**Remote-controlled rescue buoy: product brief**

**Who needs it, and why**
- Beach lifeguards, harbour crews and small boats need to reach a tired swimmer without sending a second person into the water.
- The product is a powered lifebuoy. It is thrown in, steered by radio to the swimmer, and tows that person back.

**Volume**
- 500 a year.

**Performance**
- At least 3.5 m/s empty, and 1.3 m/s with a swimmer in tow, who pulls with about 150 N.
- Rescue out to 700 m and back on one charge.
- 1 hour of running at patrol speed.
- Motor power: 1,800 W peak in total.

**In the water**
- It may land either way up, and must work without being righted.
- It keeps driving with 150 N of a swimmer's weight on its handholds.
- With every hollow space flooded, it still carries 250 N.
- A handhold takes a pull of 400 N.
- It is easy to see by day and by night.

**Size and mass**
- No more than 1,300 x 900 x 240 mm.
- No more than 16 kg, so that one person can launch it.

**Safety**
- No turning part can be touched with a child's finger probe of 5.6 mm.
- One switch on the buoy stops all drive.
- If the radio link is lost, it returns to its starting point by itself.

**Environment**
- Salt water, sand and sun; air from 0 to 50 °C.
- IP67 for everything that must stay dry.

**Must work with**
- Our charger: 25.2 V, 3.6 A, two poles.
- Our handset: 868 MHz.

# The design

**What the tow asks for**

The tow sets the drive. A swimmer pulls with 150 N, and I size for 1.5 m/s to have something over the 1.3 asked. One propeller of 120 mm would need an ideal 510 W for that. Two that share the load need 405 W, since each moves its water more slowly. One propeller also needs a rudder, which can't turn the buoy on the spot beside a swimmer. So there are two fixed propellers, and the buoy steers by the difference of their thrusts.

Side by side in one tail, two guards of 145 mm would leave each thrust a lever of 72.5 mm. I put each at the tip of its own leg, 264 mm from the middle. With 75 N on one side only, that gives 75 x 0.264 = 20 N m. The float becomes a U: legs of 154 mm with 374 mm between them, and a bow 215 mm thick.

**Keeping the propellers under water, either way up**

A light stern would lift the blades out. The batteries could lie under a hatch in the bow, where they are easy to reach. But the two battery units weigh about 2.9 kg of some 14, and moving them 500 mm forward would shift the centre of mass by about 100 mm. They go into the legs. I estimate 13 degrees of stern-down trim, with the shafts some 100 mm deep at the blades, against a tip radius of 60. The price is a buoy that stands bow up under about 30 kg on the handles.

Only the lamps and the main switch are better off with the deck up. The antennas lie in the nose, midway between deck and belly, and when the motion sensor finds the buoy deck down, the processor swaps port and starboard.

**Hull**

Two thermoformed shells would have a seam all round, which every knock works on. At 500 a year a rotational mould is reasonable, and gives one closed HDPE skin with the handles moulded in. The skin is 3 mm, backed by poured closed-cell polyurethane of 32 kg/m³, about 43 litres. That foam is also the reserve when everything floods.

A handle is a foam-filled tube about 30 mm across, over an opening some 200 mm long. Held at both ends, 400 N gives 400 x 200 / 8 / 1,565 = 6 MPa. HDPE yields at about 20 MPa, and at roughly half that at 50 °C.

A rotational moulding isn't flat enough for a large O-ring. Cutting it flat would thin the 3 mm wall. So 6 mm HDPE flanges are welded onto the legs' ends and the hatch's seat, then faced to 3 mm. Aluminium nut bars behind the wall, bedded in the foam, take the screws.

**Drive**

A small geared motor would need a gearbox and a shaft seal, and sand destroys such seals. I take a flooded outrunner of 220 rpm/V that turns the propeller directly. Its windings are cast in resin and its bushes run in water, so no turning shaft enters a dry room.

The propeller has 85 mm of pitch. At 3,100 rpm that is 4.4 m/s, enough slip for 3.9 m/s. I estimate 1.4 N m there, and the same when towing at 2,400 rpm. The motor gives 0.043 N m an ampere: 1.45 N m rated, and 1.95 at the controller's limit of 45 A, which is what full throttle from rest needs.

The 316 shaft has a journal of 11.88 mm in two polymer bushes, 90 mm apart between centres. Thrust goes through a ground washer to the lower bush's flange. From rest, 125 N on 177 mm² at 2.1 m/s is 1.5 MPa m/s, half of what the bush allows. A 3 mm pin drives the propeller: 1.95 N m over 10 mm is 195 N on each shear face, or 28 MPa.

The propellers are investment cast in A356, one of each hand, for their twisted blades. Motor carrier and rotor hub are turned from 6061, which keeps their seats concentric for an air gap of 0.5 mm.

**Guard**

The cage is 1.5 mm stainless 316, laser-slotted flat, rolled and welded. Its slots are 4.5 mm wide. The jet leaves through a moulded PA6-GF30 grille of streamlined vanes. Gaps of 5.4 mm would stop the probe by only 0.2, and vanes of 1.3 mm between six spokes would give way by some 4 mm under 20 N. So the gaps are 4.5 mm, the vanes are 1.5 mm thick, and six short ribs halve the spans of the outer ones: 20 N then bend a vane by about 0.3 mm. I estimate that this takes another 5% of the jet's head, and 0.1 m/s of the top speed. A hollow polypropylene rim takes the knocks. Blade tips clear the cage by 11 mm. Nylon bushes and a film part the steel from the aluminium leg plate, and zinc anodes protect plate and propeller.

**Power and heat**

The charger's 25.2 V means six lithium-ion cells in series. Each leg has its own string, 6S2P, 9 Ah. I estimate 8 A at patrol speed, so 9 / 8 = 1.1 hours. The 700 m rescue takes 180 s at 27 A and 467 s at 22 A: 4.2 Ah of the 9.

At 27 A a string turns 27² x 6 x 0.013 / 2 = 28 W into heat. In a plastic box buried in foam, that heat would stay. The case is therefore an extruded aluminium sleeve that stands on the leg plate, which the water cools, with a gap pad under the cells. Its outline measures 100 mm across the corners, and passes the leg's 102 mm mouth. The speed controller bears on the same plate.

Each case also holds a power board with a fuse and a relay. The main switch feeds both relay coils, so one quarter turn cuts both drives. A relay's contact can weld, so both speed controllers are also set to stop when their signal ends, as it does when the switch cuts the processor's supply.

**Closing and wiring**

A leg plate closes each leg with eight M5 screws and an O-ring of 128 x 3.5 outside them; the screws have bonded washers. The ASA hatch has the same arrangement with twelve M4. Under it a PC-ABS box on a bent aluminium cradle holds the control board. A seven-core cable runs from each battery case to the box through a 40 mm duct in the foam. Every lead to the box ends in a sealed plug, and the hatch's lead is long enough to lift it 200 mm before anything is unplugged.

**Order of assembly**

Hull and flanges come first, then nut bars, foam and lamps. Each drive is built on its leg plate with its battery case, and pushed into the leg as one unit. Propeller, anode and nut follow, then the cage. Antennas, box and hatch close the bow. For service, a drive comes out the same way, once its link is unplugged under the hatch.

**Check against the brief**

- Size: met, 1,150 x 800 x 215 mm.
- Mass: met by estimate. My design figure is 13 kg, but the parts add up to 14.3; to be weighed.
- Speeds: to be tested; sized for 3.9 and 1.5 m/s. In tow the buoy's own drag, about 86 x (1.5 / 3.9)² = 13 N, comes on top of the 150; full throttle has that to spare.
- 700 m rescue: charge suffices by estimate; radio range to be tested.
- One hour at patrol speed: about 65 minutes by estimate, to be tested. Near 0 °C the cells give less, and a tenth less already misses the hour: patrol must then slow to 2.4 m/s, at about 8 x (2.4 / 2.6)³ = 6.3 A. At 3.9 m/s a charge lasts only 20 minutes, and towing 25.
- Motor power: met, 2 x 900 W.
- Either way up: to be tested.
- 150 N on the handles: about 11 degrees of trim by estimate, to be tested. The same weight hung between the legs trims it far more.
- Flooded reserve: about 300 N by estimate, to be tested.
- Handle at 400 N: met, 6 MPa against about 10 at 50 °C.
- Visibility: met deck up, with orange skin, bands and two lamps. Deck down it misses at night: the lamps are under water and only the bands show. The belly needs the same two lamps. Their sealed seats in its curve, the way of their leads through the foam and two more sockets on the box have to be worked out.
- Finger probe: to be tested. The cage's slots and the grille's gaps have 1.1 mm in hand. A probe that presses two vanes apart with 20 N takes about 0.6 of it.
- Stop switch: met deck up, even with a welded relay, which the processor can detect and report. Deck down it misses: the switch has to be reached under water. It must move to where a hand reaches it above water either way up, such as the tip of the nose. Its sealed seat there, its lead past the antennas and a guard against a chance grip have to be worked out.
- Return on a lost link: receiver, compass and motion sensor are there; to be tested.
- IP67: to be tested, each buoy at 10 kPa.
- Salt water, sand and sun: not shown. Corrosion and the bushes' wear in sandy water have to be tested, and the hull's HDPE ordered with a UV stabiliser.
- 0 to 50 °C: to be tested. From 35 °C in 20 °C water the cells should end near 57 °C. A start at 50 °C may reach the cut-out at 70. So a twin thermistor also gives the cells' temperature to the speed controller, whose telemetry passes it on. The processor eases the throttle from 65 °C, down to patrol speed at 68, where a string makes only 8² x 6 x 0.013 / 2 = 2.5 W. The price is speed: at 68 °C the buoy makes 2.6 m/s empty, not the 3.5 asked. Nor do 8 A a string tow a swimmer at 1.3 m/s, which still asks for 150 N and, by the ideal powers, about 22 x 384 / 405 = 21 A. So after a hot start it may miss both speeds. That stays open: cells of lower resistance, or a better path for their heat to the leg plate, must be worked out before release.
- Charger: voltage and current fit; 18 Ah at 3.6 A takes at least five hours. But the diode on each power board takes some 0.3 V of the 25.2, so the cells stop short of full. A MOSFET circuit must replace it, and the buyer has yet to say whether the plug fits the M16 socket.
- Handset: the antenna is for 868 MHz; the link is to be tested.
- 500 a year: met; that is two a working day, and one rotational mould gives several hulls a day.

The model that follows has neither the belly's lamps nor the switch's new place; both hold up its release, as do the hot start and the charging diodes.

design.py (build123d, millimetres) builds the pieces and their assembly, and ends with product, the parts list, where each made piece names the folder of its shop programs. Its other words: bodies: what moves as one, the first standing still; joins: how the copies of a body hold; joints: a tree, each at 0 in the pose drawn; cables: drawn only; order: each copy with the way it comes from, and how far; show: about six seconds of the product at work; in_place: wound, tied or threaded where it sits; yearly: how many are made in a year; spec: the ratings, loads, sizes and flows of such a product; drives: what moves each axis; balances: it walks, flies, swims or balances. Part 1 of 3:

FILE: design.py
"""Remote-controlled rescue buoy: a U-shaped float with a caged propeller at the tip of each leg.

It stands on its cages: z runs to the nose, the deck looks to +y, and port is +x.
"""
import functools
import math

from build123d import *


# Hull
LENGTH, WIDTH, THICK = 1150, 800, 215
WALL, CORNER_LOSS = 3, 0.6  # a skin on foam; the melt gathers in tight corners, whose inner radius loses less than a wall
LEG_X, LEG_D, LEG_EDGE, BEND_Z, ARCH_Z = 264, 154, 6, 460, 692
BOW_TANGENTS, ARCH_TANGENTS = (445, 202), (160, 114)  # of each outline: along the leg, and across at the crown
BELLY_FULL, KEEL_FULL = (2.3, 2.1), 1  # fullness of the sections toward bow and arch: 2 is an ellipse
DECK_FULL = (3, 2.9)
HANDLE_T, HANDLE_EDGE, BLEND = 30, 12, 8
HANDLE_LINE = [(200, 974, 14), (280, 462, 14), (403.5, 658, 90), (387, 780, 500), (355, 907, 45)]  # x, z, corner radius
GRIP_LINE = [(262, 800, 14), (290, 694, 14), (341, 639, 14), (370, 682, 48), (349, 820, 28), (310, 845, 20)]
BAND_Z, BAND_W, BAND_T, BAND_LAP = 321, 60, 0.4, 50
PLATE_Z = 225  # the legs' sealing faces
SEAL_T, SEAL_GAP = 1, 0.8  # sealing washers, free and squeezed
CORD_SQUEEZE, GROOVE_WIDE = 0.25, 1.3  # every O-ring loses a quarter of its cord, in a groove of 1.3 cords
LEG_CORD, HATCH_CORD, BOX_CORD, LAMP_CORD = 3.5, 3, 2.5, 2
LEG_RING, LAMP_RING = 128, 52  # bores of the round O-rings, which lie outside their screws
# The O-rings of legs and hatch bear on flanges that are welded onto the moulding, and then faced, each from its own zero: the wall is never cut, and neither
# the hull's shrinkage nor a difference between the legs counts. A warp of 1 in 100 takes 1.3 of the stock either way at the hatch, and 0.7 at a leg.
LAND_T, FACING = 3, 3  # a flange as faced, and the stock on it
LEG_Z, FACED_WALL = PLATE_Z + LAND_T, WALL + LAND_T
LEG_MOUTH, LEG_PCD = 102, 118
SEAT_R, SEAT_DRAFT = 6, 20  # recesses in the deck
HATCH_Z, SEAT_Y = 895, 89
MOUTH_L, MOUTH_W, MOUTH_R, LEDGE = 224, 154, 27, 20
SCREW_LAND, CORD_LAND = 7, 15  # from the mouth's edge to the hatch's screws, and to its O-ring
LAMP_X, LAMP_Z, LAMP_Y, LAMP_D, LAMP_PITCH, LAMP_HOLE = 213, 738, 80, 60, 42, 24  # the hole passes the lamp's plug
LAMP_T = 4
BAR_T, BAR_GAP, LEG_BAR_D = 3, 0.5, 138  # the nut bars behind the wall
LUG_X = 91  # the hatch's nut bars reach this far into its mouth, and carry the box's cradle
CLINCH = {4: (5.4, 7.9), 5: (6.4, 8.7)}  # self-clinching nuts; thread: shank, body
CLEAR = {3: 3.4, 4: 4.5, 5: 5.5}
TAP_DRILL = {4: 3.3, 16: 14.5}

# Foam filling, and the rooms that its cores leave
FOAM_DENSITY = 0.032e-3  # grams a cubic millimetre
LEG_ROOM_Z, BAY_FLOOR_Y, SCREW_ROOM = 560, -10, 9
DUCT_D, DUCT = 40, [(262, 26, 548), (160, 50, 815)]  # from the leg's room to the niche; it passes the link's plug
LAMP_DUCT_D, LAMP_DUCT = 30, [(222, 66, 726), (150, 55, 830)]
NICHE_X, NICHE_Y, NICHE_Z = 186, (26, 74), (800, 965)  # at each side of the bay; the plugs fold into it while the box is lifted
NOSE_ROOMS = [(90, 34, 1122), (90, 72, 1025)]  # width, height, end

# Cage, grille and rim
CAGE_D, RIM_H, CAGE_TOP = 145, 18, LEG_Z - 1
CAGE_T = 1.5  # 400 N on five of the longest bars, or 50 N on one, bend them by 0.5 at most, at 205 MPa of the cold-rolled sheet's 240
CAGE_H = CAGE_TOP - RIM_H
COLUMNS, SLOT_W, CAGE_HOLE = 48, 4.5, 4.5
SLOT_ROWS = [(18, 70), (76, 112), (118, 143), (149, 171)]  # from the cage's lower edge
HOLE_ROWS = [11, 177]
CAGE_SCREW_DROP, CAGE_SCREW_HOLE = 8.5, 6
CAGE_SCREW_H = PLATE_Z - CAGE_SCREW_DROP - RIM_H
ISOLATOR_D, ISOLATOR_T, LINER_H, LINER_T = 8, 0.8, 11, 0.1  # nylon bushes and a film keep the steel cage off the aluminium plate
SEAM_ANGLE, SEAM_GAP = 97.5, 0.2
CAGE_RING_D, CAGE_RING_BORE, GRILLE_D, GRILLE_T = 141.6, 123, 140.5, 2.5
GRILLE_Z = RIM_H + CAGE_T
GRILLE_RINGS, GRILLE_SLOT, SPOKES, GRILLE_HUB = 8, 4.5, 6, 13  # no child's finger (5.6) passes
RIBBED_RINGS = 5  # short ribs between the spokes halve the spans of the outer rings
VANE, SPOKE = (1.5, 0.9, 7), (2.4, 0.9, 14)  # streamlined sections: thickness, trailing edge, length of the tail
GUSSET, SPOKE_LAP = (13, 2.1, 7), 3.5  # each spoke laps onto the flange, where a gusset of this length, width and height takes its tail's place
RIM_D, RIM_BORE, RIM_EDGE = 147, 118, 4
RIM_WALL, RIM_PCD, RIM_BOSS, RIM_DRAIN = 2.5, 132.5, 6, 3
DRAFT, ROOT_R = 1, 0.8  # of the moulded pieces

# Leg plate
PLATE_D, PLATE_T, LIP_D, LIP_H, PILOT_H = 141.4, 5, 130, 13, 1
SPIGOT_H, SPIGOT_PLAY, SPIGOT_CORD, SPIGOT_CORD_Z = 8, 0.2, 3, 4  # it centres the battery case, and seals in its bore
SPIGOT_RING = 80  # its O-ring's bore: a stretch of 4 % draws the ring into the groove's straight sides
TAPPED, DRILLED = 8.2, 9.5  # depths of the blind M4 holes
GLAND_R, GLAND_ANGLE = 20.5, 45
LEAD_IN = 0.5
ANODE_D, ANODE_H, ANODE_AT, ANODE_TAB = 20, 10, (0, 53), 1

# Motor: a flooded outrunner
CARRIER_Z = PLATE_Z - PLATE_T + PILOT_H
FLANGE_D, FLANGE_T, CARRIER_PCD, BASE_D, BASE_H = 82, 5, 71, 58, 14
STOP_D, STOP_H, STATOR_SEAT, TUBE_D, CARRIER_H = 28, 17, 22, 20, 109
RECESS_D, RECESS_H, CABLE_WAY, KEY_WAY, KEY_WAY_H = 26, 11, 12, 6, 9
STATOR_D, STATOR_H, WINDING_H, TEETH = 52, 30, 3, 12
RING_D, RING_BORE, RING_H, MAGNETS, AIR_GAP = 63, 58, 39, 14, 0.5
BUSH_D, BUSH_L, BUSH_FLANGE, BUSH_FLANGE_T = 14, 12, 20, 2
WATER_GROOVES, WATER_GROOVE = 4, (1.5, 0.8, 0.4)  # width, depth in the flange, depth in the bore
SHAFT_D, TAIL_D, PILOT_FIT, SLIP_FIT = 12, 10, 0.05, 0.03
BUSH_FIT, RUN_FIT = 0.04, 0.08  # a bush's bore closes by all of its press; the running clearance is what is left then
JOURNAL_D = SHAFT_D - BUSH_FIT - RUN_FIT
STATOR_FIT, RING_FIT = 0.04, 0.1  # both seats are knurled as well, and drawn plain
COLLAR_D, COLLAR_H, END_PLAY, FLAT_DEPTH, FLAT_L = 22, 8, 0.2, 0.5, 6
SHOULDER_Z = CARRIER_Z - CARRIER_H - BUSH_FLANGE_T
COLLAR_Z = CARRIER_Z - RECESS_H + BUSH_FLANGE_T + END_PLAY
JOURNAL_L, TAIL_L, STUD_L, THREAD_L = 110.5, 68, 18, 15.5
RELIEF_R, RELIEF_L, RELIEF_SLOPE = 0.4, 1.4, 25  # a groove as deep as the shoulder's radius lets the thrust washer lie flat on the shoulder
RELIEF_FLOOR = RELIEF_L - RELIEF_R / math.tan(math.radians(RELIEF_SLOPE))
PIN_D, PIN_L, WASHER_T = 3, 24, 2
PIN_EASY = 3.6  # the rotor pin's way through the shaft lets the nut clamp propeller, hub and washer
STEM_D, STEM_H, STEM_R = 30, 58, 10
CONE_H, BELL_H, BELL_SPIGOT, BELL_RECESS, STEM_BORE, FLUSH_PCD, FLUSH_D = 14, 74, 6, 50, 22, 40, 5
DRAINS, DRAIN_D, DRAIN_RISE = 4, 4, 2.3  # at the stem's floor

# Propeller
PROP_Z, HUB_D, HUB_H, HUB_EDGE, BLADE_DROP, BLADES = 92, 28, 54, 4, 34, 3
PITCH, CAMBER, BLADE_EDGE, BLADE_ROOT = 85, 0.03, 1.3, 2  # the camber is a share of the chord
BLADE_ROWS = [(10, -7, 7, 4.5), (19, -14, 14, 4.6), (28, -20, 18, 4.1), (37, -25, 20, 3.6), (46, -26, 17, 3.1), (53, -22, 10, 2.5), (57.5, -15, 2, 1.9), (59, -10, -3, 1.6)]  # radius, trailing edge, leading edge, thickness
PIN_SLOT_W, PIN_SLOT_H, DRIVE_PIN_DROP = 3.4, 4.2, 2
STEM_FLOOR = SHOULDER_Z - WASHER_T - PROP_Z
ROTOR_PIN_Z = PROP_Z + STEM_FLOOR / 2
SHAFT_PINS = [(ROTOR_PIN_Z - SHOULDER_Z, PIN_EASY), (PROP_Z - DRIVE_PIN_DROP - SHOULDER_Z, PIN_D)]
FLAT_Z = COLLAR_Z + COLLAR_H / 2 - SHOULDER_Z

# Speed controller
DECK_Z = PLATE_Z + SPIGOT_H
ESC_X, ESC_Y, ESC_SIZE, ESC_PITCH, ESC_EAR = -16, 12.5, (24, 32, 62), 43, 5
LINK_CABLE_D, LAMP_CABLE_D, POWER_WIRE_D = 7, 4, 4.5

# Battery: a string of 6S2P in each leg
CELL_D, CELL_L, CELL_PITCH, SERIES, PARALLEL = 21.4, 70, 23, 6, 2
HOLDER_T, HOLDER_BORE, HOLDER_RING, HOLDER_EAR, TAB_D, TAB_T, POST_D, POST_H, CORE_D = 7.5, 21.7, 25, 9.5, 15, 1.2, 6, 2, 7
LINK_T, LINK_W, LINK_EYE, SPACER_L, SPACER_AF, POCKET_AF = 0.3, 7.4, 15.6, 65, 5.5, 5.7
SPACER_SEAT = (CELL_L - SPACER_L) / 2
BMS_SIZE, BMS_PLATE_T, THERMISTOR_D = (50, 122), 3.9, 3
PACK_HOLES = (42, 4 * CELL_PITCH)
GAP_PAD = (CELL_PITCH + LINK_W, 5 * CELL_PITCH + LINK_W, 2)

# Battery case: an extruded sleeve on the leg plate, which seals battery, power board and speed controller in, and leads their heat to that plate
CASE_BORE, CASE_T, CASE_L = (63, 81, 7), 1.5, 270
CASE_LEAD, CASE_LEAD_SLOPE = 1, 30  # the bore's mouth is wider than the O-ring on the spigot
CASE_LEAD_L = CASE_LEAD / math.tan(math.radians(CASE_LEAD_SLOPE))
PORT_PITCH, PORT_D, PORT_WEB, PORT_SLIT, PORT_TAPPED = (75, 54), 6.8, 3, 1.7, 16
PACK_Z, POWER_Z = 408, 288  # the middles of battery and power board
CAP_SKIRT, CAP_SKIRT_T, CAP_BOND, CAP_EAR = 10, 1.6, 0.15, 8
CAP_SOCKET_AT, CAP_VENT_AT = (0, -20), (0, 20)

# Electronics box: it hangs in a cradle under the hatch, and holds the control board
BOX_Z, BOX_Y = 905, -2  # the middle of the cradle's floor
CRADLE_T, CRADLE_R, CRADLE_LEG_X, CRADLE_LEG_W, CRADLE_FOOT_X, CRADLE_PITCH = 2, 2, 80, 56, 106, (198, 36)
CRADLE_H, CRADLE_SHIFT = SEAT_Y - FACED_WALL - BOX_Y, BOX_Z - HATCH_Z
BOX_SIZE, BOX_H, BOX_T, BOX_FLANGE, BOX_FLANGE_T = (130, 107, 12), 40, 2.4, (153, 130, 25), 4
BOX_STUD_X, BOX_STUD_LAND, BOX_STUD_L, BOX_CORD_LAND = 50, 6, 12, 0.6
BOX_VENT_AT, BOX_LINK_X, BOARD_POST = (-20, -8), 48, 10
BOARD_T, BOARD_HOLE, BOARD_Z = 1.6, 3.2, BOX_H - BOX_T - BOARD_POST
POWER_SIZE, POWER_HOLES = (56, 96), (PACK_HOLES[0], 88)
POWER_SPACER = 9  # under the power board: its relay passes beside the speed controller as the case goes on
BATTERY_PLUG, XT60_PITCH, DRIVE_AT, SIGNAL_AT, LINK_AT, LINK_H = (18, -30), 7.2, (10, 0), (24, 9), (-21.5, 21), 15
CONTROL_SIZE, CONTROL_HOLES, LINK_Y = (92, 66), (82, 56), 27
DECK_AT, RECEIVER_AT, RADIO_AT, LAMPS_AT = (38, 0), (-37, 0), (16, 27), [(27, 17), (27, -17)]
PIN_HOLE, DECK_PINS, RADIO_LEGS = 1.5, 5.8, 7.2  # the deck socket's pins and the radio socket's legs stand on these circles
# Sealed sockets reach through their wall from inside: thread, pitch, shoulder, nut across flats, plug's diameter, its height, its reach
M16, M12, SMA = (16, 0.75, 20, 19, 20, 28, 24), (12, 1, 17, 15, 15, 26, 20), (6.35, 0.7, 10, 8, 9, 14, 12)
SOCKET_STAND, PLUG_GRIP, NUT_H = 12, 7, 3

# Hatch
HATCH_L, HATCH_W, HATCH_R = MOUTH_L + 2 * LEDGE, MOUTH_W + 2 * LEDGE, MOUTH_R + LEDGE
HATCH_T, CROWN_H, CROWN_SIZE, CROWN_SLOPE = 4, 5, (212, 142, 21), 40
RIB_T, RIB_DROP = 2, 5
SWITCH_AT, SOCKET_AT, VENT_AT = (-30, -38), (30, -38), (0, 30)
SWITCH_D, SOCKET_D, VENT_D = 19, 16, 12
PANEL_DEPTH = 36  # switch and charging socket each end in an M12 connector, which passes their hole and their nut
GUARD_BORE, GUARD_T, GUARD_H, GUARD_DRAIN, KNOB_H = 38, 2.6, 9.5, 4, 6.5
PILOT_29, PILOT_29_PC = 2.3, 2.45  # pilot holes of the thread-forming screws; polycarbonate takes a wider one

# Antennas: in the nose, midway between deck and belly, so that they are out of the water either way up
NOSE_Z, NOSE_PLATE, NOSE_T, NOSE_GRIP = 1047, (110, 146, 12), 3, 0.5
GNSS_AT, GNSS_SIZE, HELIX_D, HELIX_L, ANTENNA_AT, ANTENNA_T = (0, 5), (36, 24, 28), 24, 44, (0, -64), 0.6

DOWN = (Align.CENTER, Align.CENTER, Align.MAX)
UP = (Align.CENTER, Align.CENTER, Align.MIN)


def polar(r, angle):
    return r * math.cos(math.radians(angle)), r * math.sin(math.radians(angle))


def circle_of(d, count, start=0):
    return [polar(d / 2, start + 360 * k / count) for k in range(count)]


def corners_of(length, width, y0=0):
    return [(x * length / 2, y0 + y * width / 2) for x in (-1, 1) for y in (-1, 1)]


def deck_plane(x, y, z):
    """Looks out of the deck; its y runs astern."""
    return Plane((x, y, z), x_dir=(1, 0, 0), z_dir=(0, 1, 0))


def outline_of(corners):
    """A polygon of (x, y) or (x, y, corner radius)."""
    with BuildSketch() as outline:
        Polygon(*[c[:2] for c in corners], align=None)
        for x, y, r in (c for c in corners if len(c) == 3):
            fillet(outline.vertices().sort_by_distance((x, y, 0))[0], r)
    return outline.sketch


def turned(profile):
    """The solid that a profile of (radius, z) gives about the z axis."""
    with BuildPart() as body:
        with BuildSketch(Plane.XZ):
            add(outline_of(profile))
        revolve(axis=Axis.Z)
    return body.part


def tapped_hole(d):
    """A blind tapped hole from z = 0 down, with the drill's point."""
    r = TAP_DRILL[d] / 2
    return turned([(0, 0), (0, -DRILLED - 0.6 * r), (r, -DRILLED), (r, -TAPPED), (d / 2, -TAPPED), (d / 2, 0)])


def grown(shape, more):
    """A rounded rectangle of (length, width, radius), made larger all round."""
    return shape[0] + 2 * more, shape[1] + 2 * more, shape[2] + more


def groove_of(cord):
    """Width and depth of an O-ring's groove."""
    return round(GROOVE_WIDE * cord, 1), round((1 - CORD_SQUEEZE) * cord, 1)


def round_groove(bore, cord):
    """It runs from z = 0 down."""
    width, depth = groove_of(cord)
    inner = (bore + cord - width) / 2
    return turned([(inner, 0), (inner, -depth), (inner + width, -depth), (inner + width, 0)])


def frame_of(line, width):
    """A strip along a rounded rectangle."""
    with BuildSketch() as frame:
        RectangleRounded(*grown(line, width / 2))
        RectangleRounded(*grown(line, -width / 2), mode=Mode.SUBTRACT)
    return frame.sketch


MOUTH = (MOUTH_L, MOUTH_W, MOUTH_R)
HATCH_CORD_LINE, BOX_CORD_LINE = grown(MOUTH, CORD_LAND), grown(BOX_SIZE, BOX_CORD_LAND)
GLAND_AT = polar(GLAND_R, GLAND_ANGLE)
LEG_SCREWS = circle_of(LEG_PCD, 8, 22.5)
CARRIER_SCREWS = circle_of(CARRIER_PCD, 4, 45)
ANODE_SCREW = CARRIER_SCREWS[1]
RIM_SCREWS = circle_of(RIM_PCD, 6)
CAGE_ANGLES = [30 + 60 * k for k in range(6)]
KEY_ANGLE = CAGE_ANGLES[4]  # with the cage off, a key reaches the collar's screw through this screw's hole
ESC_SCREWS = [(ESC_X, ESC_Y + way * ESC_PITCH / 2) for way in (-1, 1)]
LAMP_SCREWS = [(0, way * LAMP_PITCH / 2) for way in (-1, 1)]
HATCH_CORNER = polar(MOUTH_R + SCREW_LAND, 45)[0] - MOUTH_R
HATCH_SCREWS = corners_of(74, MOUTH_W + 2 * SCREW_LAND) + corners_of(MOUTH_L + 2 * SCREW_LAND, 52) + corners_of(MOUTH_L + 2 * HATCH_CORNER, MOUTH_W + 2 * HATCH_CORNER)
STUD_LINE = grown(BOX_SIZE, BOX_STUD_LAND)
BOX_STUDS = [(x * BOX_STUD_X, y * STUD_LINE[1] / 2) for x in (-1, 0, 1) for y in (-1, 1)] + [(x * STUD_LINE[0] / 2, 0) for x in (-1, 1)]
PACK_SCREWS, POWER_SCREWS, CASE_PORTS, CRADLE_SCREWS = [corners_of(*pitch) for pitch in (PACK_HOLES, POWER_HOLES, PORT_PITCH, CRADLE_PITCH)]
SPIGOT, SPIGOT_ROOT = grown(CASE_BORE, -SPIGOT_PLAY), grown(CASE_BORE, -groove_of(SPIGOT_CORD)[1])
SPIGOT_CORD_LINE = grown(CASE_BORE, -groove_of(SPIGOT_CORD)[1] / 2)
BOX_LINKS = [(side * BOX_LINK_X, 0) for side in (1, -1)]
DRAIN_ANGLES = [45 + 360 * k / DRAINS for k in range(DRAINS)]
CELL_ROWS = [(k - (SERIES - 1) / 2) * CELL_PITCH for k in range(SERIES)]
CELL_COLUMNS = [(k - (PARALLEL - 1) / 2) * CELL_PITCH for k in range(PARALLEL)]
BETWEEN_CELLS = [(x + CELL_PITCH / 2, y + CELL_PITCH / 2) for x in CELL_COLUMNS[:-1] for y in CELL_ROWS[:-1]]


# ---------------------------------------------------------------- hull

def hull_section(inner, outer, swell, keel, wall):
    """The section between a point of the arch and one of the bow; swell runs from 0 in the leg to 1 amidships."""
    middle, half = (inner + outer) / 2, (outer - inner) / 2
    high = Vector(0, LEG_D / 2 + (THICK - LEG_D) / 2 * swell - wall, 0)
    deck, belly = [[2 + (n - 2) * swell for n in full] for full in (DECK_FULL, BELLY_FULL)]
    turns = [k * math.pi / 16 for k in range(9)]
    quarters = []
    for a, b, n in ((half, high, deck[0]), (high, -half, deck[1]), (-half, -high, belly[1]), (-high, half, belly[0] + keel)):
        points = [middle + (a * math.cos(t) + b * math.sin(t)) / (math.cos(t) ** n + math.sin(t) ** n) ** (1 / n) for t in turns]
        quarters.append(Edge.make_spline(points, [b, -a], parameters=turns, scale=False))
    return Wire(quarters)


def guide(leg_x, tangents, crown_z):
    return Edge.make_bezier((leg_x, 0, BEND_Z), (leg_x, 0, BEND_Z + tangents[0]), (tangents[1], 0, crown_z), (0, 0, crown_z))


@functools.cache
def float_body(wall=0):
    """The port half of the float, or of its room. The loft runs on past the middle, where the halves meet in the keel's crease."""
    arch, bow = guide(LEG_X - LEG_D / 2, ARCH_TANGENTS, ARCH_Z), guide(LEG_X + LEG_D / 2, BOW_TANGENTS, LENGTH)
    r, steps = LEG_D / 2 - wall, 16
    sections = [hull_section(Vector(LEG_X - r, 0, z), Vector(LEG_X + r, 0, z), 0, 0, wall) for z in (LEG_Z + wall, 270, 310, 350, 390, 425)]
    for k in range(steps + 4):
        t = 1 - abs(1 - k / steps)
        inner, outer = [line @ t + (line % t).cross(Vector(0, way * wall, 0)) for line, way in ((arch, -1), (bow, 1))]
        if k > steps:
            inner, outer = Vector(-inner.X, 0, inner.Z), Vector(-outer.X, 0, outer.Z)
        sections.append(hull_section(inner, outer, math.sin(t * math.pi / 2) ** 2, KEEL_FULL * (k / steps) ** 8, wall))
    with BuildPart() as body:
        add(Solid.make_loft(sections))
        split(bisect_by=Plane.YZ)
        fillet(body.faces().sort_by(Axis.Z)[0].edges(), LEG_EDGE - CORNER_LOSS * wall)
    return body.part


def handle(wall):
    outline, grip = outline_of(HANDLE_LINE), outline_of(GRIP_LINE)
    if wall:
        outline, grip = offset(outline, -wall, mode=Mode.PRIVATE), offset(grip, wall, mode=Mode.PRIVATE)
    with BuildPart() as loop:
        with BuildSketch(Plane.XZ):
            add(outline)
            add(grip, mode=Mode.SUBTRACT)
        extrude(amount=HANDLE_T / 2 - wall, both=True)
        fillet(loop.faces().filter_by(Axis.Y).edges(), HANDLE_EDGE - wall)
    return loop.part


def recess(plane, length, width, radius, wall):
    """A flat seat sunk into the deck, 1 mm larger all round than what lies on it."""
    more = 1 + (SEAT_R + wall) * math.tan(math.radians(45 - SEAT_DRAFT / 2))
    with BuildPart() as pocket:
        with BuildSketch(plane.offset(-wall)):
            if length > 2 * radius:
                RectangleRounded(length + 2 * more, width + 2 * more, radius + more)
            else:
                Circle(radius + more)
        extrude(amount=35, taper=-SEAT_DRAFT)
        fillet(pocket.faces().sort_by(Axis.Y)[0].edges(), SEAT_R + wall)
    return pocket.part


@functools.cache
def hull_skin(wall=0):
    """The hull's outside, or with a wall its room."""
    with BuildPart() as skin:
        add(float_body(wall))
        add(handle(wall))
        fillet(skin.edges(Select.NEW), BLEND + wall)
        add(recess(deck_plane(LAMP_X, LAMP_Y, LAMP_Z), LAMP_D, LAMP_D, LAMP_D / 2, wall), mode=Mode.SUBTRACT)
        fillet(skin.edges(Select.NEW), SEAT_R - CORNER_LOSS * wall)
        mirror(about=Plane.YZ)
        add(recess(deck_plane(0, SEAT_Y - LAND_T, HATCH_Z), HATCH_L, HATCH_W, HATCH_R, wall), mode=Mode.SUBTRACT)
        fillet(skin.edges(Select.NEW), SEAT_R - CORNER_LOSS * wall)
    return skin.part


HATCH_SEAT = deck_plane(0, SEAT_Y, HATCH_Z)
LAMP_SEATS = [deck_plane(side * LAMP_X, LAMP_Y, LAMP_Z) for side in (1, -1)]
LEG_ENDS = [Plane((side * LEG_X, 0, PLATE_Z), x_dir=(1, 0, 0), z_dir=(0, 0, -1)) for side in (1, -1)]
BOX_SEAT = deck_plane(0, BOX_Y, BOX_Z)
NOSE_SEAT = deck_plane(0, -NOSE_T / 2, NOSE_Z)


def make_hull():
    with BuildPart() as hull:
        add(hull_skin())
        add(hull_skin(WALL), mode=Mode.SUBTRACT)
        with BuildSketch(HATCH_SEAT):
            RectangleRounded(*MOUTH)
            with Locations(*HATCH_SCREWS):
                Circle(CLEAR[4] / 2)
        with BuildSketch(*LAMP_SEATS):
            Circle(LAMP_HOLE / 2)
            with Locations(*LAMP_SCREWS):
                Circle(CLEAR[4] / 2)
        with BuildSketch(*LEG_ENDS):
            Circle(LEG_MOUTH / 2)
            with Locations(*LEG_SCREWS):
                Circle(CLEAR[5] / 2)
        extrude(amount=FACED_WALL + 1, both=True, mode=Mode.SUBTRACT)
    return hull.part


def make_leg_flange():
    """z = 0 is its sealing face. It lies inside the cage's collar."""
    with BuildPart() as flange:
        with BuildSketch():
            Circle(PLATE_D / 2)
            Circle(LEG_MOUTH / 2, mode=Mode.SUBTRACT)
        extrude(amount=-LAND_T)
        with Locations(*LEG_SCREWS):
            Hole(CLEAR[5] / 2)
    return flange.part


def make_hatch_flange():
    """z = 0 is its sealing face."""
    with BuildPart() as flange:
        with BuildSketch():
            add(frame_of(grown(MOUTH, LEDGE / 2), LEDGE))
        extrude(amount=-LAND_T)
        with Locations(*HATCH_SCREWS):
            Hole(CLEAR[4] / 2)
    return flange.part


def make_band():
    """The tape's ends overlap on the belly side."""
    with BuildPart() as band:
        with BuildSketch():
            Circle(LEG_D / 2 + 2 * BAND_T)
            Rectangle(BAND_LAP, LEG_D, align=(Align.CENTER, Align.MAX), mode=Mode.INTERSECT)
            Circle(LEG_D / 2 + BAND_T)
            Circle(LEG_D / 2 + 0.02, mode=Mode.SUBTRACT)
        extrude(amount=BAND_W)
    return band.part


def quarter_bar(frame, screws, d):
    """A quarter of a backing frame, with the holes of its clinch nuts: it passes the opening that it backs."""
    with BuildPart() as bar:
        with BuildSketch():
            add(frame)
            with Locations((BAR_GAP, BAR_GAP)):
                Rectangle(WIDTH, WIDTH, align=Align.MIN, mode=Mode.INTERSECT)
            with Locations(*[(x, y) for x, y in screws if x > 0 and y > 0]):
                Circle(CLINCH[d][0] / 2, mode=Mode.SUBTRACT)
        extrude(amount=BAR_T)
    return bar.part


def make_leg_nut_bar():
    with BuildSketch() as frame:
        Circle(LEG_BAR_D / 2)
        Circle(LEG_MOUTH / 2 + BAR_GAP, mode=Mode.SUBTRACT)
    return quarter_bar(frame.sketch, LEG_SCREWS, 5)


def make_hatch_nut_bar():
    with BuildSketch() as frame:
        add(frame_of(grown(MOUTH, LEDGE / 2), LEDGE))
        with Locations((LUG_X, 0)):
            RectangleRounded((MOUTH_L + LEDGE) / 2 - LUG_X, CRADLE_LEG_W, 4, align=(Align.MIN, Align.CENTER))
        fillet(frame.vertices().sort_by_distance((MOUTH_L / 2, CRADLE_LEG_W / 2, 0))[0], BAR_T)
    return quarter_bar(frame.sketch, HATCH_SCREWS + CRADLE_SCREWS, 4)


def make_lamp_nut_bar():
    with BuildPart() as bar:
        with BuildSketch():
            Circle(LAMP_D / 2)
            Circle(LAMP_HOLE / 2 + 1, mode=Mode.SUBTRACT)
            with Locations(*LAMP_SCREWS):
                Circle(CLINCH[4][0] / 2, mode=Mode.SUBTRACT)
        extrude(amount=BAR_T)
    return bar.part


def duct(d, ends, side):
    start, end = (Vector(side * x, y, z) for x, y, z in ends)
    return Solid.make_cylinder(d / 2, (end - start).length, Plane(start, z_dir=end - start))


def bar_rooms():
    """What the nut bars and their screws' tips keep free of foam."""
    with BuildPart() as rooms:
        for seat, behind, screws in [(HATCH_SEAT, FACED_WALL, HATCH_SCREWS + CRADLE_SCREWS), *[(s, WALL, LAMP_SCREWS) for s in LAMP_SEATS], *[(s, FACED_WALL, LEG_SCREWS) for s in LEG_ENDS]]:
            with BuildSketch(seat):
                with Locations(*screws):
                    Circle(SCREW_ROOM / 2)
            extrude(amount=-behind - BAR_T - SCREW_ROOM)
        with BuildSketch(HATCH_SEAT):
            RectangleRounded(*grown(MOUTH, LEDGE))
        with BuildSketch(*LEG_ENDS):
            Circle(LEG_BAR_D / 2)
        extrude(amount=-FACED_WALL - BAR_T)
        with BuildSketch(*LAMP_SEATS):
            Circle(LAMP_D / 2)
        extrude(amount=-WALL - BAR_T)
    return rooms.part


def straight_cores():
    """They draw straight out of the hatch's mouth, the lamps' holes and the legs' mouths; the legs' long cores slide out of a polythene sleeve, which is peeled out after them."""
    with BuildPart() as cores:
        with BuildSketch(*LAMP_SEATS):
            Circle(LAMP_HOLE / 2)
        extrude(amount=LAMP_DUCT[0][1] - LAMP_Y)
        with BuildSketch(*LEG_ENDS):
            Circle(LEG_MOUTH / 2)
        extrude(amount=PLATE_Z - LEG_ROOM_Z)
        with BuildSketch(HATCH_SEAT):
            RectangleRounded(2 * LUG_X, MOUTH_W, MOUTH_R)
        extrude(amount=BAY_FLOOR_Y - SEAT_Y)
    return cores.part


def niche_core():
    """Its two ends draw into the empty bay, and are lifted out of it."""
    with BuildPart() as core:
        with BuildSketch(deck_plane(0, NICHE_Y[0], sum(NICHE_Z) / 2)):
            RectangleRounded(2 * NICHE_X, NICHE_Z[1] - NICHE_Z[0], 20)
        extrude(amount=NICHE_Y[1] - NICHE_Y[0])
    return core.part


def nose_core():
    """It draws into the bay too, by the antenna plate's way."""
    with BuildPart() as core:
        with Locations((0, -NOSE_T / 2, HATCH_Z)):
            for width, high, end in [*NOSE_ROOMS, (NOSE_PLATE[0] - 2 * NOSE_GRIP, NOSE_T, NOSE_Z + NOSE_PLATE[1] / 2)]:
                Box(width, high, end - HATCH_Z, align=(Align.CENTER, Align.MIN, Align.MIN))
    return core.part


@functools.cache
def make_foam():
    """Two liquids rise in the hull and set rigid; they fill it and bed the nut bars. Waxed cores, screwed to those bars, keep the rooms free, and silicone hoses, which pull out round a corner, the ducts."""
    with BuildPart() as rooms:
        add([bar_rooms(), straight_cores(), niche_core(), nose_core()])
        add([duct(d, ends, side) for d, ends in ((DUCT_D, DUCT), (LAMP_DUCT_D, LAMP_DUCT)) for side in (1, -1)])
    with BuildPart() as foam:
        add(hull_skin(WALL))
        add(rooms.part, mode=Mode.SUBTRACT)
    return foam.part


# ---------------------------------------------------------------- cage

COLUMN_ANGLES = [SEAM_ANGLE + 360 * k / COLUMNS for k in range(1, COLUMNS)]  # the seam takes the place of one column


def radial(angle, r, z):
    """Looks outward; its y runs up."""
    return Plane((*polar(r, angle), z), x_dir=(*polar(1, angle + 90), 0), z_dir=(*polar(1, angle), 0))


def make_cage():
    with BuildPart() as cage:
        with BuildSketch():
            Circle(CAGE_D / 2)
            Circle(CAGE_D / 2 - CAGE_T, mode=Mode.SUBTRACT)
            Rectangle(CAGE_D, SEAM_GAP, rotation=SEAM_ANGLE, align=(Align.MIN, Align.CENTER), mode=Mode.SUBTRACT)
        extrude(amount=CAGE_H)
        with BuildSketch(*[radial(a, CAGE_D / 2, 0) for a in COLUMN_ANGLES]):
            for low, high in SLOT_ROWS:
                with Locations((0, (low + high) / 2)):
                    SlotOverall(high - low, SLOT_W, rotation=90)
            with Locations(*[(0, z) for z in HOLE_ROWS]):
                Circle(CAGE_HOLE / 2)
        with BuildSketch(*[radial(a, CAGE_D / 2, CAGE_SCREW_H) for a in CAGE_ANGLES]):
            Circle(CAGE_SCREW_HOLE / 2)
        extrude(amount=2 * CAGE_T, both=True, mode=Mode.SUBTRACT)
    return cage.part


def make_cage_ring():
    """It keeps the cage's end round, and carries grille and rim."""
    with BuildPart() as hoop:
        with BuildSketch():
            Circle(CAGE_RING_D / 2)
            Circle(CAGE_RING_BORE / 2, mode=Mode.SUBTRACT)
            with Locations(*RIM_SCREWS):
                Circle(CLEAR[3] / 2, mode=Mode.SUBTRACT)
        extrude(amount=CAGE_T)
    return hoop.part


def streamlined(middle, thick, edge, tail, nose):
    """The corners of a section with a round nose and a tapered tail; it is thickest at z = 0."""
    side = [(edge / 2, -tail), (thick / 2, 0), (0.36 * thick, nose, 0.3 * thick)]
    return [(middle + way * x, *rest) for way in (1, -1) for x, *rest in side[::way]]


def make_grille():
    """Thin, deep vanes: the jet loses 15 % of its head in them, and a heel's 400 N on the middle give 55 MPa in the spokes. z = 0 lies on the cage's ring."""
    lean, inner, nose = math.tan(math.radians(DRAFT)), RIM_BORE / 2, GRILLE_T - 0.3
    hub, bore, tail = GRILLE_HUB / 2, GRILLE_SLOT / 2, SPOKE[2] + 0.5
    with BuildPart() as grille:
        add(turned([(inner, 0), (GRILLE_D / 2, 0), (GRILLE_D / 2 - lean * GRILLE_T, GRILLE_T), (inner + lean * GRILLE_T, GRILLE_T, 1.5)]), rotation=(0, 0, 90 / SPOKES))
        add(turned([(bore, 0), (bore + 1, -tail), (hub - 1, -tail), (hub, 0), (hub - lean * GRILLE_T, GRILLE_T), (bore + 2, GRILLE_T)]), rotation=(0, 0, 90 / SPOKES))
        for k in range(1, GRILLE_RINGS + 1):
            add(turned(streamlined(inner - k * (GRILLE_SLOT + VANE[0]) + VANE[0] / 2, *VANE, nose - 0.2)), rotation=(0, 0, 90 / SPOKES))
        for start, turn in (((hub + bore) / 2, 0), (inner - RIBBED_RINGS * (GRILLE_SLOT + VANE[0]) + VANE[0] / 2, 0.5)):
            with BuildSketch(*[radial(360 * (k + turn) / SPOKES, start, 0) for k in range(SPOKES)]):
                add(outline_of(streamlined(0, *SPOKE, nose)))
            extrude(amount=inner + SPOKE_LAP - start)
        with BuildSketch(Plane.XY.offset(nose / 2)):
            with PolarLocations(inner + SPOKE_LAP - GUSSET[0] / 2, 2 * SPOKES):
                SlotOverall(*GUSSET[:2])
        extrude(amount=GUSSET[2] - nose / 2, taper=2 * DRAFT)
        fillet(grille.edges().group_by(Axis.Z)[-1], LEAD_IN)
        # The spokes' tails end inside the rim.
        add(turned([(inner - 0.3, 0), (inner - 1.5, -tail), (GRILLE_D / 2 + 1, -tail), (GRILLE_D / 2 + 1, 0)]), rotation=(0, 0, 90 / SPOKES), mode=Mode.SUBTRACT)
        with Locations(*RIM_SCREWS):
            Cone(CLEAR[3] / 2, CLEAR[3] / 2 + 0.05, GRILLE_T, align=UP, mode=Mode.SUBTRACT)
    return grille.part


def make_rim():
    """A hollow foot ring, open toward the grille, with six screw bosses and six drains."""
    lean, outer, inner, w = RIM_H * math.tan(math.radians(DRAFT)), RIM_D / 2, RIM_BORE / 2, RIM_WALL
    with BuildPart() as rim:
        add(turned([(inner, RIM_H), (inner + lean, 0, RIM_EDGE), (outer - lean, 0, RIM_EDGE), (outer, RIM_H), (outer - w, RIM_H),
                    (outer - w - lean, w, RIM_EDGE - w), (inner + w + lean, w, RIM_EDGE - w), (inner + w, RIM_H)]))
        with BuildSketch(Plane.XY.offset(RIM_H)):
            with PolarLocations(RIM_PCD / 2, 6):
                Circle(RIM_BOSS / 2)
                Rectangle(outer - inner - w, 1.3)
        extrude(amount=w - RIM_H - 0.5, taper=-DRAFT * 0.75)
        roots = rim.edges().filter_by(lambda e: all(abs((e @ t).Z - w) < 0.01 for t in (0, 0.5, 1)))
        fillet([e for e in roots if min(math.dist(tuple(e.center())[:2], at) for at in RIM_SCREWS) < RIM_BOSS - 1], ROOT_R)
        with Locations(*[(x, y, RIM_H) for x, y in RIM_SCREWS]):
            Cone(PILOT_29 / 2 - 0.1, PILOT_29 / 2 + 0.06, RIM_H - w, align=DOWN, mode=Mode.SUBTRACT)
        with Locations(*circle_of(RIM_PCD, 6, 30)):
            Cone(RIM_DRAIN / 2, RIM_DRAIN / 2 + 0.05, w, align=UP, mode=Mode.SUBTRACT)
    return rim.part


# ---------------------------------------------------------------- drive

def make_leg_plate():
    """The bulkhead of a leg; z = 0 is its sealing face. All tapped holes on its faces are blind, but the gland's."""
    c, pilot = LEAD_IN, PILOT_H - PLATE_T
    with BuildPart() as plate:
        add(turned([(0, 0), (0, pilot), (FLANGE_D / 2, pilot), (FLANGE_D / 2, -PLATE_T), (LIP_D / 2, -PLATE_T), (LIP_D / 2, -LIP_H),
                    (PLATE_D / 2 - 2 * c, -LIP_H), (PLATE_D / 2, 2 * c - LIP_H), (PLATE_D / 2, 0)]))
        with BuildSketch():
            RectangleRounded(*SPIGOT)
        extrude(amount=SPIGOT_H)
        chamfer(plate.faces().sort_by(Axis.Z)[-1].edges(), c)
        with BuildSketch(Plane.XY.offset(SPIGOT_CORD_Z)):
            RectangleRounded(*CASE_BORE)
            RectangleRounded(*SPIGOT_ROOT, mode=Mode.SUBTRACT)
        extrude(amount=groove_of(SPIGOT_CORD)[0] / 2, both=True, mode=Mode.SUBTRACT)
        add(round_groove(LEG_RING, LEG_CORD), mode=Mode.SUBTRACT)
        with Locations(*LEG_SCREWS):
            Hole(CLEAR[5] / 2)
        with Locations(*CASE_PORTS):
            Hole(CLEAR[4] / 2)
        with Locations(GLAND_AT):
            Hole(16 / 2)  # M16 x 1.5 for the cable gland
        with Locations(*[(x, y, SPIGOT_H) for x, y in ESC_SCREWS]):
            add(tapped_hole(4), mode=Mode.SUBTRACT)
        with Locations(*[Location((x, y, pilot), (180, 0, 0)) for x, y in CARRIER_SCREWS]):
            add(tapped_hole(4), mode=Mode.SUBTRACT)
        with Locations(*[radial(a, PLATE_D / 2, -CAGE_SCREW_DROP) for a in CAGE_ANGLES]):
            Cylinder(4 / 2, 8, align=DOWN, mode=Mode.SUBTRACT)
    return plate.part


def make_carrier():
    """The stator's base and bearing tube; z = 0 lies on the leg plate."""
    c, seat, flange = LEAD_IN, (STATOR_SEAT + STATOR_FIT) / 2, FLANGE_D / 2 - PILOT_FIT
    with BuildPart() as carrier:
        add(turned([(RECESS_D / 2, 0), (RECESS_D / 2, -RECESS_H), (BUSH_D / 2 + c, -RECESS_H), (BUSH_D / 2, -RECESS_H - c), (BUSH_D / 2, c - CARRIER_H), (BUSH_D / 2 + c, -CARRIER_H),
                    (TUBE_D / 2 - c, -CARRIER_H), (TUBE_D / 2, c - CARRIER_H), (TUBE_D / 2, -STOP_H - STATOR_H - 1), (seat, -STOP_H - STATOR_H), (seat, -STOP_H),
                    (STOP_D / 2, -STOP_H), (STOP_D / 2, -BASE_H), (BASE_D / 2 - 2 * c, -BASE_H), (BASE_D / 2, 2 * c - BASE_H), (BASE_D / 2, -FLANGE_T),
                    (flange, -FLANGE_T), (flange, -c), (flange - c, 0)]))
        with Locations(*CARRIER_SCREWS):
            Hole(CLEAR[4] / 2)
        with Locations(GLAND_AT):
            Hole(CABLE_WAY / 2)
        # The slot lets water in to the bushes, and the key in to the collar's screw.
        Box(FLANGE_D, KEY_WAY, KEY_WAY_H, rotation=(0, 0, KEY_ANGLE), align=(Align.MIN, Align.CENTER, Align.MAX), mode=Mode.SUBTRACT)
    return carrier.part


def make_rotor_hub():
    """The bell that carries the magnet ring, and tapers to the stem round the bearing tube; z = 0 lies on the propeller."""
    c, seat, top = LEAD_IN, (RING_BORE + RING_FIT) / 2, BELL_H + BELL_SPIGOT
    with BuildPart() as hub:
        add(turned([(TAIL_D / 2, 0), (STEM_D / 2 - c, 0), (STEM_D / 2, c), (STEM_D / 2, STEM_H, STEM_R), (RING_D / 2, STEM_H + CONE_H), (RING_D / 2, BELL_H),
                    (seat, BELL_H), (seat, top - c), (seat - c, top), (BELL_RECESS / 2, top), (BELL_RECESS / 2, BELL_H), (STEM_BORE / 2, BELL_H),
                    (STEM_BORE / 2, STEM_FLOOR), (TAIL_D / 2, STEM_FLOOR)]))
        with Locations(*circle_of(FLUSH_PCD, 4, 45)):
            Hole(FLUSH_D / 2)
        # The drains fling water and sand off the thrust face, and so draw a stream down both bushes; at rest they empty the stem.
        with Locations(*[radial(a, STEM_D / 2, STEM_FLOOR + DRAIN_RISE) for a in DRAIN_ANGLES]):
            Cylinder(DRAIN_D / 2, STEM_D / 2, align=DOWN, mode=Mode.SUBTRACT)
        with Locations((0, 0, ROTOR_PIN_Z - PROP_Z)):
            Cylinder(PIN_D / 2, STEM_D + 2, rotation=(0, 90, 0), mode=Mode.SUBTRACT)
    return hub.part


def make_shaft():
    """z = 0 is the shoulder that takes the thrust; the tail ends in an M8 thread."""
    c, journal, tail, tip = LEAD_IN, JOURNAL_D / 2, (TAIL_D - SLIP_FIT) / 2, -TAIL_L - STUD_L
    with BuildPart() as shaft:
        add(turned([(0, tip), (4 - 2 * c, tip), (4, tip + 2 * c), (4, -TAIL_L), (tail - c, -TAIL_L), (tail, c - TAIL_L),
                    (tail, -RELIEF_L), (tail - RELIEF_R, -RELIEF_FLOOR, RELIEF_R), (tail - RELIEF_R, 0, RELIEF_R), (journal, 0),
                    (journal, JOURNAL_L - c), (journal - c, JOURNAL_L), (0, JOURNAL_L)]))
        for z, d in SHAFT_PINS:
            with Locations((0, 0, z)):
                Cylinder(d / 2, SHAFT_D, rotation=(0, 90, 0), mode=Mode.SUBTRACT)
        with Locations((journal - FLAT_DEPTH, 0, FLAT_Z)):
            Box(2, SHAFT_D, FLAT_L, align=(Align.MIN, Align.CENTER, Align.CENTER), mode=Mode.SUBTRACT)
    return shaft.part


def make_thrust_washer():
    """Both faces are ground flat; the bush's flange runs on the upper one."""
    return turned([(TAIL_D / 2, 0), (BUSH_FLANGE / 2, 0), (BUSH_FLANGE / 2, WASHER_T), (TAIL_D / 2, WASHER_T)])


def make_collar():
    c = LEAD_IN
    with BuildPart() as collar:
        add(turned([(SHAFT_D / 2, 0), (COLLAR_D / 2 - c, 0), (COLLAR_D / 2, c), (COLLAR_D / 2, COLLAR_H - c), (COLLAR_D / 2 - c, COLLAR_H), (SHAFT_D / 2, COLLAR_H)]))
        with Locations(radial(0, COLLAR_D / 2, COLLAR_H / 2)):
            Cylinder(4 / 2, COLLAR_D / 2, align=DOWN, mode=Mode.SUBTRACT)
    return collar.part


def helix_z(x, y):
    return PITCH * math.atan2(y, x) / math.tau - BLADE_DROP


def blade_section(x, trailing, leading, thick):
    """A section along the helix, cambered toward the bow, with a land at each edge."""
    steep = math.hypot(1, PITCH / math.tau / x)
    arch, sides = CAMBER * steep * (leading - trailing), []
    for way in (1, -1):
        points = []
        for k in range(7):
            y, belly = trailing + (leading - trailing) * k / 6, 1 - (k / 3 - 1) ** 2
            points.append(Vector(x, y, helix_z(x, y) + steep * (arch * belly + way * (BLADE_EDGE + (thick - BLADE_EDGE) * belly) / 2)))
        sides.append(points[::way])
    back, face = sides
    return Wire([Edge.make_spline(back), Edge.make_line(back[-1], face[0]), Edge.make_spline(face), Edge.make_line(face[-1], back[0])])


@functools.cache
def propeller_casting(stock=0):
    """Right-handed; z = 0 is the hub's forward face. stock stands on both faces of the hub."""
    r = HUB_D / 2
    with BuildPart() as casting:
        add(turned([(0, -HUB_H - stock), (r - HUB_EDGE - stock, -HUB_H - stock), (r, HUB_EDGE - HUB_H), (r, stock), (0, stock)]), rotation=(0, 0, 180 / BLADES))
        blade = Solid.make_loft([blade_section(*row) for row in BLADE_ROWS])
        with PolarLocations(0, BLADES):
            add(blade)
        fillet(casting.edges(Select.NEW), BLADE_ROOT)
    return casting.part


def make_starboard_propeller():
    with BuildPart() as propeller:
        add(propeller_casting())
        Hole(TAIL_D / 2)
        Box(HUB_D + 2, PIN_SLOT_W, PIN_SLOT_H, align=DOWN, mode=Mode.SUBTRACT)
    return propeller.part


def make_port_propeller():
    with BuildPart() as propeller:
        add(make_starboard_propeller())
        mirror(about=Plane.XZ, mode=Mode.REPLACE)
    return propeller.part


# ---------------------------------------------------------------- battery

def make_cell_holder():
    """z = 0 is flush with the cells' ends. Round tabs lap over their rims, four posts stand clear of the links, and hexagon pockets keep the spacers from turning."""
    cells = [(x, y) for x in CELL_COLUMNS for y in CELL_ROWS]
    with BuildPart() as holder:
        with BuildSketch() as plan:
            with Locations(*cells):
                Circle(HOLDER_RING / 2)
            Rectangle(2 * CELL_COLUMNS[-1], 2 * CELL_ROWS[-1])
            with Locations(*PACK_SCREWS):
                Circle(HOLDER_EAR / 2)
            rounds = [(c, HOLDER_RING) for c in cells] + [(c, HOLDER_EAR) for c in PACK_SCREWS]
            fillet([v for v in plan.vertices() if sum(math.dist((v.X, v.Y), c) < d / 2 + 0.01 for c, d in rounds) == 2], 2)
        extrude(amount=-HOLDER_T)
        draft(holder.faces().filter_by(GeomType.CYLINDER), Plane.XY, -0.75 * DRAFT)
        with Locations(*cells):
            Cone((HOLDER_BORE + 0.14) / 2, HOLDER_BORE / 2, HOLDER_T, align=DOWN, mode=Mode.SUBTRACT)
        with Locations(*BETWEEN_CELLS):
            Cylinder(TAB_D / 2, TAB_T, align=UP)
        with Locations(*PACK_SCREWS):
            Cone(POST_D / 2, POST_D / 2 - 0.07, POST_H, align=UP)
        fillet(holder.edges(Select.LAST).filter_by(GeomType.CIRCLE).group_by(Axis.Z)[0], ROOT_R)
        with Locations(*[(x, y, -SPACER_SEAT) for x, y in PACK_SCREWS]):
            Cone(CLEAR[3] / 2 + 0.07, CLEAR[3] / 2, SPACER_SEAT + POST_H, align=UP, mode=Mode.SUBTRACT)
        with BuildSketch(Plane.XY.offset(-SPACER_SEAT)):
            with Locations(*PACK_SCREWS):
                RegularPolygon(POCKET_AF / 2, 6, major_radius=False, rotation=30)
        extrude(amount=SPACER_SEAT - HOLDER_T, taper=-0.75 * DRAFT, mode=Mode.SUBTRACT)
        with Locations(*[(x, y, TAB_T) for x, y in BETWEEN_CELLS]):
            Cone((CORE_D + 0.16) / 2, CORE_D / 2, HOLDER_T + TAB_T, align=DOWN, mode=Mode.SUBTRACT)
    return holder.part


def make_series_link():
    """Joins two rows of two cells."""
    with BuildPart() as link:
        with BuildSketch():
            RectangleRounded(CELL_PITCH + LINK_W, CELL_PITCH + LINK_W, 2)
            Circle(LINK_EYE / 2, mode=Mode.SUBTRACT)
        extrude(amount=LINK_T)
    return link.part


def make_end_link():
    """Joins the two cells of a pole; its wide side takes the lead."""
    with BuildPart() as link:
        with BuildSketch():
            with Locations((0, LINK_W / 2)):
                RectangleRounded(CELL_PITCH + LINK_W, 2 * LINK_W, 2)
        extrude(amount=LINK_T)
    return link.part


def make_gap_pad():
    """It insulates the lower links, which press into it, and leads the cells' heat to the case."""
    with BuildPart() as pad:
        with BuildSketch():
            RectangleRounded(*GAP_PAD)
            with Locations(*BETWEEN_CELLS):
                Circle(LINK_EYE / 2, mode=Mode.SUBTRACT)
        extrude(amount=POST_H)
    return pad.part


def case_section():
    """Four screw ports stand outside the wall, so that no screw opens the room."""
    with BuildSketch() as section:
        RectangleRounded(*grown(CASE_BORE, CASE_T))
        with GridLocations(0, PORT_PITCH[1], 1, 2):
            Rectangle(PORT_PITCH[0], PORT_WEB)
        with Locations(*CASE_PORTS):
            Circle(PORT_D / 2)
        fillet([v for v in section.vertices() if abs(abs(abs(v.Y) - PORT_PITCH[1] / 2) - PORT_WEB / 2) < 0.01], 0.5)
        with Locations(*CASE_PORTS):
            Circle(TAP_DRILL[4] / 2, mode=Mode.SUBTRACT)
        with GridLocations(PORT_PITCH[0] + PORT_D, PORT_PITCH[1], 2, 2):
            Rectangle(PORT_D, PORT_SLIT, mode=Mode.SUBTRACT)
        RectangleRounded(*CASE_BORE, mode=Mode.SUBTRACT)
    return section.sketch

def make_battery_case():
    """z = 0 is its foot, which is faced and stands on the leg plate in heat-conducting paste. Battery and power board are screwed to its belly side."""
    with BuildPart() as case:
        extrude(case_section(), CASE_L)
        foot = case.faces().sort_by(Axis.Z)[0]
        chamfer(foot.inner_wires()[0].edges(), CASE_LEAD, CASE_LEAD_L, reference=foot)
        with Locations(*CASE_PORTS):
            Cylinder(4 / 2, PORT_TAPPED, align=UP, mode=Mode.SUBTRACT)
        for z, screws in ((PACK_Z, PACK_SCREWS), (POWER_Z, POWER_SCREWS)):
            with BuildSketch(deck_plane(0, -CASE_BORE[1] / 2, z - PLATE_Z)):
                with Locations(*screws):
                    Circle(CLEAR[3] / 2)
            extrude(amount=-CASE_T, mode=Mode.SUBTRACT)
    return case.part


def make_case_cap():
    """z = 0 lies on the case's end. Its skirt is bedded in sealant; battery and board come out at the foot."""
    with BuildPart() as cap:
        with BuildSketch():
            RectangleRounded(*grown(CASE_BORE, CASE_T))
            with GridLocations(0, PORT_PITCH[1], 1, 2):
                SlotCenterToCenter(PORT_PITCH[0], CAP_EAR)
        extrude(amount=BOX_T, taper=DRAFT)
        with BuildSketch():
            add(frame_of(grown(CASE_BORE, -CAP_BOND - CAP_SKIRT_T / 2), CAP_SKIRT_T))
        extrude(amount=-CAP_SKIRT, taper=DRAFT)
        chamfer(cap.faces().sort_by(Axis.Z)[0].outer_wire().edges(), LEAD_IN)
        fillet(cap.faces().sort_by_distance((0, 0, 0))[0].edges(), ROOT_R)
        for d, places in ((CLEAR[4], CASE_PORTS), (M16[0] + 0.2, [CAP_SOCKET_AT]), (VENT_D + 0.2, [CAP_VENT_AT])):
            with Locations(*places):
                Cone(d / 2, d / 2 + 0.05, BOX_T, align=UP, mode=Mode.SUBTRACT)
    return cap.part


def bare_board(size, holes):
    with BuildPart() as board:
        with BuildSketch():
            RectangleRounded(*size, 3)
            with Locations(*corners_of(*holes)):
                Circle(BOARD_HOLE / 2, mode=Mode.SUBTRACT)
        extrude(amount=BOARD_T)
    return board.part


def make_power_board():
    return bare_board(POWER_SIZE, POWER_HOLES)


def make_control_board():
    with BuildPart() as board:
        add(bare_board(CONTROL_SIZE, CONTROL_HOLES))
        with Locations(DECK_AT):
            with Locations(*circle_of(DECK_PINS, 4, 45)):
                Hole(PIN_HOLE / 2)
        with Locations(RADIO_AT):
            with Locations((0, 0), *circle_of(RADIO_LEGS, 4, 45)):
                Hole(PIN_HOLE / 2)
    return board.part


# ---------------------------------------------------------------- hatch and box

FLIP = Rot(180, 0, 0)
PANEL_Z = CROWN_H + HATCH_T
CONTROL = Pos(0, 0, BOARD_Z) * Rot(0, 0, 90) * FLIP  # the board in the box, its parts toward the floor


def crown(inset):
    """The hatch's raised panel, or with an inset the hollow under it."""
    length, width, radius = CROWN_SIZE
    shift = inset * math.tan(math.radians(45 - CROWN_SLOPE / 2))
    with BuildPart() as panel:
        with BuildSketch(Plane.XY.offset(HATCH_T - inset)):
            RectangleRounded(length + 4 - 2 * shift, width + 4 - 2 * shift, radius + 2 - shift)
        extrude(amount=CROWN_H, taper=CROWN_SLOPE)
        fillet(panel.faces().sort_by(Axis.Z)[-1].edges(), 6 - inset)
    return panel.part


def make_hatch():
    """z = 0 lies on the hull. A lip centres it in the mouth, and a collar guards the switch."""
    width, depth = groove_of(HATCH_CORD)
    with BuildPart() as hatch:
        with BuildSketch():
            RectangleRounded(HATCH_L, HATCH_W, HATCH_R)
        extrude(amount=HATCH_T, taper=DRAFT)
        fillet(hatch.faces().sort_by(Axis.Z)[-1].edges(), 1.5)
        add(crown(0))
        fillet(hatch.edges(Select.LAST).filter_by_position(Axis.Z, HATCH_T - 0.01, HATCH_T + 0.01), 2)
        add(crown(HATCH_T), mode=Mode.SUBTRACT)
        with BuildSketch():
            add(frame_of(HATCH_CORD_LINE, width))
        extrude(amount=depth, mode=Mode.SUBTRACT)
        with BuildSketch():
            add(frame_of(grown(MOUTH, -1 - RIB_T / 2), RIB_T))
        extrude(amount=-RIB_DROP, taper=DRAFT)
        fillet(hatch.edges(Select.LAST).filter_by_position(Axis.Z, -0.01, 0.01), ROOT_R)
        with BuildSketch(Plane.XY.offset(PANEL_Z)):
            with Locations(SWITCH_AT):
                Circle(GUARD_BORE / 2 + GUARD_T)
                Circle(GUARD_BORE / 2, mode=Mode.SUBTRACT)
                Rectangle(GUARD_DRAIN, 2 * GUARD_BORE, mode=Mode.SUBTRACT)
        extrude(amount=GUARD_H, taper=DRAFT)
        fillet(hatch.edges().filter_by(GeomType.CIRCLE).group_by(Axis.Z)[-1], ROOT_R)
        with Locations(*[(x, y, HATCH_T) for x, y in HATCH_SCREWS]):
            Cone(CLEAR[4] / 2, CLEAR[4] / 2 + 0.06, HATCH_T, align=DOWN, mode=Mode.SUBTRACT)
        for at, d in ((SWITCH_AT, SWITCH_D), (SOCKET_AT, SOCKET_D), (VENT_AT, VENT_D)):
            with Locations((*at, CROWN_H)):
                Cone(d / 2 + 0.16, d / 2 + 0.1, HATCH_T, align=UP, mode=Mode.SUBTRACT)
    return hatch.part


def make_box_cradle():
    """The floor of the electronics box, z = 0 on top, with two legs whose feet are screwed to the hatch's nut bars. A knock of 50 g across them gives 150 MPa of the sheet's 190."""
    t, r, x, top = CRADLE_T, CRADLE_R, CRADLE_LEG_X, CRADLE_H
    with BuildPart() as cradle:
        with BuildSketch(Plane.XZ.offset(-CRADLE_SHIFT)):
            add(outline_of([(0, -t), (x + t, -t, r + t), (x + t, top, r), (CRADLE_FOOT_X, top), (CRADLE_FOOT_X, top + t), (x, top + t, r + t), (x, 0, r), (0, 0)]))
        extrude(amount=CRADLE_LEG_W / 2, both=True)
        fillet(cradle.edges().filter_by(Axis.Z).group_by(Axis.X)[-1], r)
        mirror(about=Plane.YZ)
        with BuildSketch():
            RectangleRounded(*BOX_FLANGE)
        extrude(amount=-t)
        with Locations(*BOX_STUDS):
            Hole(3 / 2)
        with Locations(*[(u, v + CRADLE_SHIFT) for u, v in CRADLE_SCREWS]):
            Hole(CLEAR[5] / 2)  # wide for M4, since four bends lie between the feet
    return cradle.part


def make_antenna_plate():
    """It slides into the nose; the foam grips its edges, and the box shuts it in."""
    with BuildPart() as plate:
        with BuildSketch():
            RectangleRounded(*NOSE_PLATE)
        extrude(amount=NOSE_T)
    return plate.part


def tub(inset):
    with BuildPart() as body:
        with BuildSketch():
            RectangleRounded(*grown(BOX_SIZE, -inset))
        extrude(amount=BOX_H - inset, taper=DRAFT)
        fillet(body.faces().sort_by(Axis.Z)[-1].edges(), 4 - inset)
    return body.part


def in_box(board, points):
    return [tuple((board * Pos(x, y)).position)[:2] for x, y in points]


def make_box():
    """A hood; z = 0 is its rim. The control board hangs from posts under its roof."""
    roof, (width, depth) = BOX_H - BOX_T, groove_of(BOX_CORD)
    posts = in_box(CONTROL, corners_of(*CONTROL_HOLES))
    ways = [(VENT_D, [BOX_VENT_AT]), (M12[0], in_box(CONTROL, [DECK_AT, RECEIVER_AT, *LAMPS_AT])), (SMA[0], in_box(CONTROL, [RADIO_AT])),
            (M16[0], BOX_LINKS)]
    with BuildPart() as box:
        with BuildSketch():
            RectangleRounded(*BOX_FLANGE)
        extrude(amount=BOX_FLANGE_T, taper=DRAFT)
        add(tub(0))
        fillet(box.edges(Select.NEW).filter_by_position(Axis.Z, BOX_FLANGE_T - 0.01, BOX_FLANGE_T + 0.01), 2)
        add(tub(BOX_T), mode=Mode.SUBTRACT)
        with BuildSketch():
            add(frame_of(BOX_CORD_LINE, width))
        extrude(amount=depth, mode=Mode.SUBTRACT)
        with Locations(*BOX_STUDS):
            Cone(CLEAR[3] / 2, CLEAR[3] / 2 + 0.06, BOX_FLANGE_T, align=UP, mode=Mode.SUBTRACT)
        with BuildSketch(Plane.XY.offset(roof)):
            with Locations(*posts):
                Circle(3)
        extrude(amount=-BOARD_POST, taper=DRAFT)
        fillet(box.edges(Select.LAST).filter_by(GeomType.CIRCLE).group_by(Axis.Z)[-1], ROOT_R)
        with Locations(*[(x, y, roof + 0.5) for x, y in posts]):
            Cone(PILOT_29_PC / 2 + 0.06, PILOT_29_PC / 2 - 0.06, BOARD_POST + 0.5, align=DOWN, mode=Mode.SUBTRACT)
        for d, places in ways:
            with Locations(*[(x, y, roof) for x, y in places]):
                Cone(d / 2 + 0.15, d / 2 + 0.1, BOX_T, align=UP, mode=Mode.SUBTRACT)
    return box.part


# ---------------------------------------------------------------- bought parts

def socketed(body, across, top, depth):
    with BuildPart() as screw:
        add(body)
        with BuildSketch(Plane.XY.offset(top)):
            RegularPolygon(across / 2, 6, major_radius=False)
        extrude(amount=-depth, mode=Mode.SUBTRACT)
    return screw.part
